**Background**

Laboratories draw liquid into pipettes with hand-held fillers. Aerosol and overdrawn liquid get into the pump and ruin it. We need a sealed, disposable inline disc filter, 0.45 µm, to guard the filler. Users will also put it on a syringe to clear ethanol and methanol samples. It is thrown away after use.

**Goals**

- Pass air both ways, with suction up to 1 bar, and stop water at that suction.
- Working filter face of at least 3.5 cm².
- No more than 0.25 mL of sample left inside after an air purge.
- Work at 4.5 bar from a 10 mL syringe pressed by thumb. The body must hold three times that without a leak or permanent dishing.
- Factory cost below 0.35 euro, filter disc included.

**Constraints**

- 2,000,000 a year.
- No more than 36 mm across, 28 mm long and 5 g, so that it doesn't tip a filler or crowd a rack.
- The filter disc is the standard 25 mm size.
- Inlet: female Luer lock to ISO 80369-7. Mouth 4.27 to 4.315 mm, 6% taper, at least 7.5 mm deep. Lugs 7.73 to 7.83 mm across, 2.7 to 3.5 mm wide, at most 1.2 mm thick. Hub at most 6.73 mm across for the first 5.5 mm.
- Outlet: male Luer slip to the same standard, in line with the inlet. Tip 3.925 to 3.99 mm, 6% taper, at least 7.5 mm long, bore at most 2.9 mm.
- The lock is tightened with up to 120 N·mm, the user holding the body.
- Use from 4 °C. Autoclaved once, open and without pressure, at 121 °C for 20 minutes. The outside is wiped with 70% ethanol.

---

**What the pressure does to a 25 mm disc**

A 10 mL syringe has a bore of about 14.5 mm, or 165 mm², so 4.5 bar takes a thumb force of 74 N. People can do that.

I open 22.6 mm of the 25 mm disc, which gives 4.0 cm² and leaves 1.2 mm all round to hold and seal. The pressure then parts the body with 0.45 MPa × 401 mm² = 180 N, and with 540 N at the 13.5 bar proof. Suction at the inlet puts 1 bar on the membrane from the other side, so it needs backing on both faces.

**Closing the body for good**

A screwed body needs a gasket. Outside a 25.2 mm seat, a 2 mm O-ring, an inner wall, a thread and a cap wall come to about 36 mm, which uses up the whole diameter. It also adds a part, and users could open it.

Two halves welded at the rim would be smaller and save a moulding. But a weld only joins the halves. The membrane's edge would be sealed by the pinch alone, and the pinch squeezes a 0.16 mm membrane by only 0.04 mm. A land that is out by that much leaks past the filter.

I choose a third piece: a ring injected round both rims and the membrane's edge. One shot closes the body and seals the membrane. It costs a second moulding step, but no gasket, glue or screw.

**A stop that sets the pinch**

The inlet half's rim closes on a shelf of the outlet half at z = 0.7, measured from the seat under the membrane. Two facing lands, 0.5 mm wide before their edges are rounded, then stand 0.12 mm apart and squeeze the membrane by a quarter. They hold it flat and dam the melt. In each half, land and stop are cut in one piece of mould steel, so their step doesn't depend on how the mould closes.

A wall round the shelf centres the inlet half with 0.05 mm of play a side. It flares by 20°, so the half drops in from 0.5 mm off centre, turned any way.

**Bringing melt to the membrane's edge**

Outside the lands the membrane stands free in a gallery, with 0.5 mm below it and about as much above. Twelve windows, 1.6 mm wide, lead the melt in through wall and shelf. They also key the ring to the outlet half. The ring buries 0.7 mm of the membrane's edge on both faces, or 0.6 mm if the disc lies against one side of its 25.2 mm seat.

**Backing the membrane both ways**

Under the membrane I compare radial ribs with rings. Radial ribs 0.6 mm wide with 0.9 mm gaps at the edge would number 47, and they would merge inside a radius of 4.5 mm. Rings keep the gap nearly even. I use seven at 1.5 mm pitch, so the membrane spans about 1 mm between rings and 2 mm over the bore. The channels are 0.2 mm deep. Four round drains cross them and fall by 2.5° to the 1.5 mm bore.

Above it, flow comes from the centre, so radial ribs suit. Twenty of them stop the membrane after 0.09 mm of lift, with about 3 mm at most between ribs. They start at radii of 1.3, 2.6 and 5.2 mm, which leaves about 1 mm of mould steel between them at each start.

The retained volume sets the roof. A 1 mm gap over 4 cm² would hold 0.4 mL. Mine is 0.24 mm at the edge and 0.54 mm at the centre.

**Walls for 13.5 bar within 5 g**

A flat clamped disc sees 0.75 × p × (r/t)². At proof, with 1.2 mm walls, that is 0.75 × 1.35 × (11.3/1.2)² = 90 MPa, three times what polypropylene yields at. With 2 mm it is 32 MPa, about at yield.

So the roof grows from 2.2 mm at the dome's foot to 2.9 mm near the collar, and the floor is 2.3 mm, or 2.8 mm over its middle 16 mm. The drains take up to 0.5 mm of that. Under the gallery the floor is 2 mm, and there it counts on the melt that fills the gallery. The roof's edge, where a clamped disc bends most, is 2.48 mm thick and sees 21 MPa. Just inside, where the roof is 2.2 mm, the bending is about 15% less but the stress reaches 23 MPa. That leaves out the hub and the thicker middle, which take some of the bending. Another 1 mm on both would add about 0.75 g and pass 5 g. With 1.9 mm at the dome's foot, the roof would see 30 MPa there and have nothing in hand at proof. The extra 0.3 mm, and the ring's top that rises with it, cost about 0.16 g.

The ring's lower lip is 1 mm thick. At proof it carries 5.9 N/mm at a lever of 0.68 mm, which bends it to 24 MPa before counting any fusion.

**Ports**

The female cone has a 4.29 mm mouth and is 8.5 mm deep. A 2 mm throat below it keeps an undersize tip off the membrane. The lugs are 7.8 mm across and 3 mm wide. The male cone is 3.96 mm at the tip and 8 mm long. Both cones taper by 6%.

**One polymer, and a membrane that water doesn't wet**

The housing must take alcohols and 121 °C. Polycarbonate stands the heat but can craze in alcohol. PVDF takes both, but the same walls would weigh about 9 g and cost some 0.17 euro in resin, half the aim. Medical polypropylene does both jobs for a cent or two. All three mouldings use it, so the ring's melt can fuse to the halves. The halves are natural and the ring is black.

The membrane is a bought PTFE disc on a polypropylene backing, which faces the outlet and fuses to the ring. A hydrophilic membrane would pass water to the pump. Dry PTFE pores of 0.45 µm hold water back to about 4 × 0.072 N/m × 0.36 / 0.45 µm = 2.3 bar.

**Moulding at two million a year**

All three pieces are injection moulded. The outlet half's mould parts at its widest rim, so the male cone forms in one bore with no parting line. The inlet half needs two slides under its lugs. Both are gated on the rim, where the ring hides the scar.

The ring's mould nests the outlet half by the 16 mm pilot and shuts on flat faces: 1.2 mm wide on the inlet half, and the outlet half's underside. The ring parts at a small step in its outer wall and drafts both ways from there.

**Order of assembly**

1. Nest the outlet half, ribs up.
2. Lay in the membrane, backing down.
3. Drop in the inlet half.
4. Clamp the stack in the ring's mould and inject the ring.
5. Trim the gate and test for leaks and airflow.

**Check against the brief**

- Working face: met, 4.0 cm² against 3.5 cm².
- Size: met, 32.4 mm across and 25.1 mm long, against 36 and 28 mm.
- Mass: met, 4.6 g against 5 g.
- Disc: met, 25 mm in a 25.2 mm seat.
- Luer sizes: met at nominal. The mouth is closest to a limit, 4.29 mm against 4.27 mm. Whether moulding and the autoclave keep within that 0.02 mm is to be measured. Sealing is to be tested.
- Retained liquid: to be tested. I estimate 0.13 mL between the membrane and the socket, and 0.09 mL below the membrane.
- 4.5 bar and proof: to be tested. The sums above reach 24 MPa at 13.5 bar, about a fifth below yield, if the ring fuses to the halves. Unfused, the 2 mm floor under the gallery would see 32 MPa. Cut samples must show the fusion, or the floor there must grow to 2.3 mm. I rate it for the 4.5 bar of the brief and no more: at 5.2 bar, three times that would give 28 MPa by the same sums, almost at yield.
- Air both ways, and water stopped at 1 bar: to be tested.
- Lock torque: to be tested. 120 N·mm puts less than 0.1 MPa of shear on the ring's 180 mm² face over the inlet rim.
- Autoclave, alcohols and use at 4 °C: to be tested.
- Volume: to be tested. Four cavities at an assumed 20 s a cycle need about 2,800 hours a year for each of the three mouldings.
- Cost: not costed. One cheap resin, no gasket and one shot for joint and seal serve it. The disc, the mouldings and the assembly have to be priced against 0.35 euro before release.

Trade-offs that I accept:

- The thick walls need about 14 s of cooling, and may sink slightly at the foot of the inlet hub.
- Packing pressure on the ring must stay near 15 MPa. It closes the pinch further, to an estimated 0.09 mm.
- Sample can wick through the pinched edge to the black ring. If a soak in ethanol and methanol draws anything from the pigment, the ring must be natural too.
- Alcohol wets the pores and ends the water barrier. A wetted guard filter must be replaced.
- Friction alone holds the outlet.
- Radiation harms PTFE, so it can't be used to sterilise the filter.

design.py (build123d, millimetres) builds the pieces and their assembly, and ends with product, the parts list, where each made piece names the folder of its shop programs. Its other words: joins: how the copies of a body hold; order: each copy with the way it comes from, and how far; yearly: how many are made in a year; spec: the ratings, loads, sizes and flows of such a product.

FILE: design.py
"""25 mm inline syringe filter, 0.45 µm: a PTFE membrane pinched between two PP halves, sealed by a ring moulded over their rims."""
from math import asin, atan2, cos, degrees, hypot, radians, sin, tan

from build123d import *


# All pieces share one origin: z is the filter's axis, and z = 0 the seat under the membrane.
DRAFT, STEP_DRAFT = 1.5, 10  # degrees, on walls and on low steps
ROOT_FILLET = 0.2  # inside corners

# Membrane
MEMBRANE_D, MEMBRANE_T = 25, 0.16  # a porous PTFE film on a PP backing (toward the outlet), drawn as one solid disc
OPEN_D = 22.6  # 4.0 cm2 of working face
PINCH_D, PINCH_Z = 23.6, 0.12  # a land on each half: they squeeze the membrane by a quarter and dam the ring's melt
SOFT_EDGE = 0.1  # on all that the membrane bears on

# Joint of the rims
# The membrane's edge stands free in a gallery, where the melt embeds it and fuses to its backing: this is the seal.
GALLERY_Z = -0.5
SEAT_D = 25.2  # the gallery's outer wall, 0.2 over the 25 mm filter disc
STOP_Z = 0.7  # the inlet half's rim closes on a shelf of the outlet half, the stop for the pinch
INLET_RIM_D, RIM_PLAY = 27.6, 0.1
RIM_D, RIM_TOP, LEAD_IN = 29.4, 2, 20  # a wall round the shelf, flared by this angle, centres the inlet half however it is turned
WINDOWS, WINDOW_W = 12, 1.6  # through wall and shelf: they feed the gallery and key the ring

# Inlet half
INLET_FACE = 2.6
DOME_D, DOME_TOP, DOME_R = 20.8, 3.5, 45
COLLAR_D, COLLAR_TOP, COLLAR_EDGE = 8.8, 3.8, 0.25
HUB_FILLET = 0.5
MOUTH_Z = 12.8
ROOF_D, ROOF_FILLET = 21.6, 1
ROOF_FOOT, ROOF_TOP = 0.4, 0.7
RIBS = 20
RIB_W, RIB_Z = 0.6, 0.25  # the ribs back the membrane in reverse flow
RIB_STARTS = 1.3, 5.2, 2.6, 5.2  # radii, in turn
SOCKET_DEPTH, THROAT_D = 8.5, 2  # the throat keeps an undersize tip off the membrane

# Female Luer lock, ISO 80369-7
LUER_TAPER = 0.06
MOUTH_D, MOUTH_EDGE = 4.29, 0.25
HUB_D = 6.4
LUG_SPAN, LUG_W, LUG_ROOT, LUG_CREST = 7.8, 3, 1.1, 0.7

# Outlet half
OUTLET_FACE = -2.5
REBATE_D, REBATE_Z = 26.6, -1.5  # takes the ring's lower lip
PILOT_D, PILOT_Z = 16, -3  # thickens the floor's middle, and centres the stack in the ring's mould
CHANNEL_DEPTH, LAND_SLOPE = 0.2, 45  # channels, drains and bore hold 0.09 mL
SUPPORTS, SUPPORT_R, SUPPORT_PITCH, SUPPORT_W = 7, 1.3, 1.5, 0.6  # rings of ribs under the membrane
DRAINS, DRAIN_W, DRAIN_GAP = 4, 1, 1.1  # each runs in a gap of the rings
DRAIN_Z, DRAIN_FALL = -0.7, 2.5  # they fall by this angle toward the bore
BOSS_D, BOSS_FOOT_D, BOSS_Z, BOSS_FILLET = 5.4, 8, -4.3, 3

# Male Luer slip, ISO 80369-7
TIP_D, CONE_L, TIP_EDGE = 3.96, 8, 0.2
BORE_D, BORE_TIP_D = 1.5, 1.75
TIP_Z = BOSS_Z - CONE_L

# Ring
RING_D, BAND_D, OPENING_D = 32, 32.4, 23.2
STEP_Z = -0.9
INLET_LIP, LIP_FLARE = 1.5, 0.4
RING_EDGE, LIP_EDGE, BAND_EDGE = 0.6, 0.5, 0.8
RING_TOP, RING_BOTTOM = INLET_FACE + INLET_LIP, OUTLET_FACE  # its lower lip is flush with the outlet half


def corners(section, *points):
    """The corners of a section at these (radius, z) points."""
    return [section.vertices().sort_by_distance(point)[0] for point in points]


def flank(point, z, angle):
    """Where a wall from this (radius, z) point reaches z, if it leans outward by this angle."""
    return point[0] + abs(z - point[1]) * tan(radians(angle)), z


def make_inlet_half():
    mouth, hub_top, throat = (MOUTH_D / 2, MOUTH_Z), (HUB_D / 2, MOUTH_Z), (THROAT_D / 2, INLET_FACE)
    hub_foot, collar_edge = flank(hub_top, COLLAR_TOP, DRAFT), (COLLAR_D / 2, COLLAR_TOP)
    dome_foot, dome_top = (DOME_D / 2, INLET_FACE), (COLLAR_D / 2 + COLLAR_TOP - DOME_TOP, DOME_TOP)
    roof_foot, roof_top = (ROOF_D / 2, ROOF_FOOT), flank(throat, ROOF_TOP, DRAFT)
    land, rim = ((OPEN_D / 2, PINCH_Z), (PINCH_D / 2, PINCH_Z)), (INLET_RIM_D / 2, STOP_Z)
    land_root = flank(land[1], STOP_Z, STEP_DRAFT)
    socket_floor = ((MOUTH_D - LUER_TAPER * SOCKET_DEPTH) / 2, MOUTH_Z - SOCKET_DEPTH)
    # Radial ribs under the roof, in three lengths
    with BuildPart() as ribs:
        with BuildSketch(Plane.XY.offset(RIB_Z)):
            end = (OPEN_D + RIB_W) / 2
            for i, start in enumerate(RIB_STARTS):
                with PolarLocations((start + end) / 2, RIBS // len(RIB_STARTS), i * 360 / RIBS):
                    SlotOverall(end - start, RIB_W)
        extrude(amount=ROOF_TOP, taper=-DRAFT)
        fillet(ribs.edges().group_by(Axis.Z)[0], SOFT_EDGE)
    with BuildPart() as half:
        # Two lock lugs, with a sloping flank underneath
        with BuildSketch(Plane.YZ):
            Polygon(hub_top, (HUB_D / 2, MOUTH_Z - LUG_ROOT), (LUG_SPAN / 2, MOUTH_Z - LUG_CREST), (LUG_SPAN / 2, MOUTH_Z), align=None)
        revolve()
        with BuildSketch():
            Rectangle(LUG_W, RIM_D)
        extrude(amount=MOUTH_Z, mode=Mode.INTERSECT)
        # Roof, pinch land, rim, dome, collar and hub
        with BuildSketch(Plane.XZ) as section:
            with BuildLine():
                Polyline(dome_top, collar_edge, hub_foot, hub_top, mouth, socket_floor, throat, roof_top, roof_foot,
                         *land, land_root, rim, flank(rim, INLET_FACE, DRAFT), dome_foot)
                RadiusArc(dome_foot, dome_top, -DOME_R)
            make_face()
            fillet(corners(section, hub_foot, dome_top), HUB_FILLET)
            fillet(corners(section, collar_edge), COLLAR_EDGE)
            fillet(corners(section, mouth), MOUTH_EDGE)
            fillet(corners(section, roof_foot), ROOF_FILLET)
            fillet(corners(section, socket_floor, land_root), ROOT_FILLET)
            fillet(corners(section, *land), SOFT_EDGE)
        revolve()
        add(ribs)
    return half.part


def make_outlet_half():
    tip, cone_root = (TIP_D / 2, TIP_Z), ((TIP_D + LUER_TAPER * CONE_L) / 2, BOSS_Z)
    boss_foot, pilot, rebate = (BOSS_FOOT_D / 2, PILOT_Z), (PILOT_D / 2, PILOT_Z), (REBATE_D / 2, OUTLET_FACE)
    pilot_root, rebate_root = flank(pilot, OUTLET_FACE, STEP_DRAFT), flank(rebate, REBATE_Z, DRAFT)
    rim = (RIM_D / 2, DRAIN_Z)  # widest where its mould parts
    shelf = ((INLET_RIM_D + RIM_PLAY) / 2, STOP_Z)
    seat, land = (SEAT_D / 2, 0), ((PINCH_D / 2, 0), (OPEN_D / 2, 0))
    gallery = flank(seat, GALLERY_Z, -STEP_DRAFT), flank(land[0], GALLERY_Z, STEP_DRAFT)
    floor_edge = flank(land[1], -CHANNEL_DEPTH, -LAND_SLOPE)
    # Rings of round-ended ribs, broken at the drains
    with BuildPart() as supports:
        with BuildSketch(Plane.XY.offset(-CHANNEL_DEPTH)):
            for i in range(SUPPORTS):
                radius = SUPPORT_R + i * SUPPORT_PITCH
                start = degrees(asin((DRAIN_GAP + SUPPORT_W) / 2 / radius))
                with BuildLine(mode=Mode.PRIVATE) as arc:
                    CenterArc((0, 0), radius, start, 360 / DRAINS - 2 * start)
                with PolarLocations(0, DRAINS):
                    SlotArc(arc.edge(), SUPPORT_W)
        extrude(amount=CHANNEL_DEPTH, taper=STEP_DRAFT)
        fillet(supports.edges().group_by(Axis.Z)[-1], SOFT_EDGE)
    with BuildPart() as half:
        # Cone, boss, pilot, rebate, centring wall, shelf, gallery, pinch land and floor
        with BuildSketch(Plane.XZ) as section:
            Polygon((BORE_D / 2, -CHANNEL_DEPTH), (BORE_TIP_D / 2, TIP_Z), tip, cone_root, (BOSS_D / 2, BOSS_Z), boss_foot,
                    pilot, pilot_root, rebate, rebate_root,
                    flank(rim, REBATE_Z, -DRAFT), rim, flank(rim, RIM_TOP, -DRAFT), flank(shelf, RIM_TOP, LEAD_IN), shelf,
                    flank(seat, STOP_Z, STEP_DRAFT), *gallery, *land, floor_edge, align=None)
            fillet(corners(section, boss_foot), BOSS_FILLET)
            fillet(corners(section, tip), TIP_EDGE)
            fillet(corners(section, cone_root, pilot_root, rebate_root, floor_edge, gallery[1]), ROOT_FILLET)
            fillet(corners(section, land[1]), SOFT_EDGE)
        revolve()
        add(supports)
        # Round drains to the bore
        with PolarLocations(0, DRAINS), Locations(Pos(0, 0, DRAIN_Z + DRAIN_W / 2) * Rot(0, 90 - DRAIN_FALL, 0)):
            Cylinder(DRAIN_W / 2, (OPEN_D - DRAIN_W) / 2, align=(Align.CENTER, Align.CENTER, Align.MIN), mode=Mode.SUBTRACT)
        # Windows into the gallery
        with BuildSketch(Plane.XY.offset(GALLERY_Z)):
            with PolarLocations(SEAT_D / 2 - ROOT_FILLET, WINDOWS, 180 / WINDOWS):
                Rectangle(RIM_D - SEAT_D, WINDOW_W, align=(Align.MIN, Align.CENTER))
        extrude(amount=RIM_TOP - GALLERY_Z, taper=-DRAFT, mode=Mode.SUBTRACT)
    return half.part


def make_membrane():
    with BuildPart() as membrane:
        with BuildSketch():
            Circle(MEMBRANE_D / 2)
        extrude(amount=MEMBRANE_T)
    return membrane.part


def make_ring_outside():
    """The ring as its mould bounds it; the mould parts at the step."""
    lip = (OPENING_D / 2 + LIP_FLARE, RING_TOP)
    step, band = (RING_D / 2, STEP_Z), (BAND_D / 2, STEP_Z)
    top_edge, bottom_edge = flank(step, RING_TOP, -DRAFT), flank(band, RING_BOTTOM, -DRAFT)
    with BuildPart() as ring:
        with BuildSketch(Plane.XZ) as section:
            Polygon((OPENING_D / 2, RING_BOTTOM), bottom_edge, band, step, top_edge, lip, (OPENING_D / 2, INLET_FACE), align=None)
            fillet(corners(section, top_edge), RING_EDGE)
            fillet(corners(section, bottom_edge), BAND_EDGE)
            fillet(corners(section, lip), LIP_EDGE)
        revolve()
    return ring.part


def make_ring():
    outside, stack = make_ring_outside(), [make_outlet_half(), make_membrane(), make_inlet_half()]
    with BuildPart() as ring:
        add(outside)
        for insert in stack:
            add(insert, mode=Mode.SUBTRACT)
    return ring.part


HEEL_R, HEEL_Z = BAND_D / 2 - BAND_EDGE, RING_BOTTOM + BAND_EDGE
RISE, RUN = HEEL_Z - TIP_Z - TIP_EDGE, HEEL_R - TIP_D / 2 + TIP_EDGE
LEAN = atan2(RISE, RUN) - asin((BAND_EDGE - TIP_EDGE) / hypot(RISE, RUN))
POSE = Pos(0, 0, HEEL_R * sin(LEAN) - HEEL_Z * cos(LEAN) + BAND_EDGE) * Rot(0, degrees(LEAN), 0)
AXIS = [sin(LEAN), 0, cos(LEAN)]


def placed(x, y, z):
    return [round(v, 2) for v in (POSE * Pos(x, y, z)).position]


if __name__ == "__main__":
    assembly = Compound(children=[
        POSE * make_outlet_half(),  # Outlet half-1
        POSE * make_membrane(),  # Membrane-1
        POSE * make_inlet_half(),  # Inlet half-1
        POSE * make_ring(),  # Ring-1
    ])

RATED_BAR = 4.5  # at room temperature; it is autoclaved without pressure
LOCK, SLIP, NOSE = 180, 5.5, 8  # degrees to lock the inlet; mm into a Luer socket; mm into a filler's soft socket
BY_RING = {"grip": "Ring-1", "at": placed(0, -RING_D / 2, 0)}
product = {
    "name": "25 mm inline syringe filter, 0.45 µm",
    "yearly": 2000000,
    "pieces": {
        "Outlet half": {"folder": "outlet_half", "material": "PP medical", "finish": "#ebeae4 plastic"},
        "Membrane": {"bought": "PTFE filter membrane disc 25 mm, 0.45 µm, hydrophobic, on PP backing", "material": "PTFE",
                     "finish": "white plastic", "grams": 0.05},
        "Inlet half": {"folder": "inlet_half", "material": "PP medical", "finish": "#ebeae4 plastic"},
        "Ring": {"folder": "ring", "material": "PP medical", "finish": "#101010 plastic"},
    },
    "joins": [["Ring-1", "Outlet half-1", "overmould"], ["Ring-1", "Membrane-1", "overmould"], ["Ring-1", "Inlet half-1", "overmould"]],
    "order": [
        {"put": ["Outlet half-1"]},
        {"put": ["Membrane-1"], "from": AXIS, "travel": 10},
        {"put": ["Inlet half-1"], "from": AXIS, "travel": 10},
        {"put": ["Ring-1"], "from": AXIS, "travel": 20},  # it doesn't slide on: it is injected round the clamped stack
    ],
    "spec": {
        "grams": 4.6,
        "bar": RATED_BAR,
        "range_c": [4, 121],
        "mates": [["Inlet half-1", "luer female lock"], ["Outlet half-1", "luer male"],
                  ["Outlet half-1", "filter 25"], ["Membrane-1", "filter disc 25"]],
        "wetted": ["Inlet half-1", "Membrane-1", "Outlet half-1", "Ring-1"],  # the ring only at the membrane's edge
        "meets": ["water", "ethanol", "methanol", "autoclave"],
        "loads": [{"in": "Inlet half-1", "bar": RATED_BAR}, {"in": "Outlet half-1", "bar": RATED_BAR}],
        "flows": [{"of": "air", "bar": RATED_BAR, "in": placed(0, 0, MOUTH_Z - 1), "out": placed(0, 0, TIP_Z + 1)}],
        "acts": [
            {"act": "lift", "mate": "bench", "from": 0, "to": 50, **BY_RING,
             "by": ["weight"], "curve": [[0, 0.045], [50, 0.045]], "source": "worked"},
            {"act": "luer lock on", "mate": "luer male lock", "from": 0, "to": LOCK, **BY_RING, "hold": "syringe",
             "by": ["lugs in the collar's thread", "taper"], "curve": [[0, 2], [140, 5], [160, 45], [LOCK, 100]], "source": "worked"},
            {"act": "luer slip on", "mate": "luer female", "from": 0, "to": SLIP, **BY_RING, "hold": "needle hub",
             "by": ["taper"], "curve": [[0, 0], [5, 0.5], [SLIP, 27]], "source": "worked"},
            {"act": "syringe plunger", "mate": "syringe 10 ml", "from": 0, "to": 60, "hold": "syringe",
             "by": ["back pressure"], "curve": [[0, 0], [1, 15], [30, 20], [60, 30]], "source": "worked at 0.7 bar; clogging guessed"},
            {"act": "luer slip off", "mate": "luer female", "from": SLIP, "to": 0, **BY_RING, "hold": "needle hub",
             "by": ["taper"], "curve": [[SLIP, 25], [5, 0.5], [0, 0]], "source": "Luer pull-off test load"},
            {"act": "luer lock off", "mate": "luer male lock", "from": LOCK, "to": 0, **BY_RING, "hold": "syringe",
             "by": ["lugs in the collar's thread", "taper"], "curve": [[LOCK, 60], [160, 25], [140, 4], [0, 2]], "source": "guessed"},
            {"act": "push into pipette filler", "mate": "silicone socket", "from": 0, "to": NOSE, **BY_RING, "hold": "pipette filler",
             "by": ["friction of the soft socket"], "curve": [[0, 0], [1, 4], [NOSE, 12]], "source": "guessed"},
            {"act": "pull out of pipette filler", "mate": "silicone socket", "from": NOSE, "to": 0, **BY_RING, "hold": "pipette filler",
             "by": ["friction of the soft socket"], "curve": [[NOSE, 12], [7, 8], [0, 0]], "source": "guessed"},
        ],
    },
}
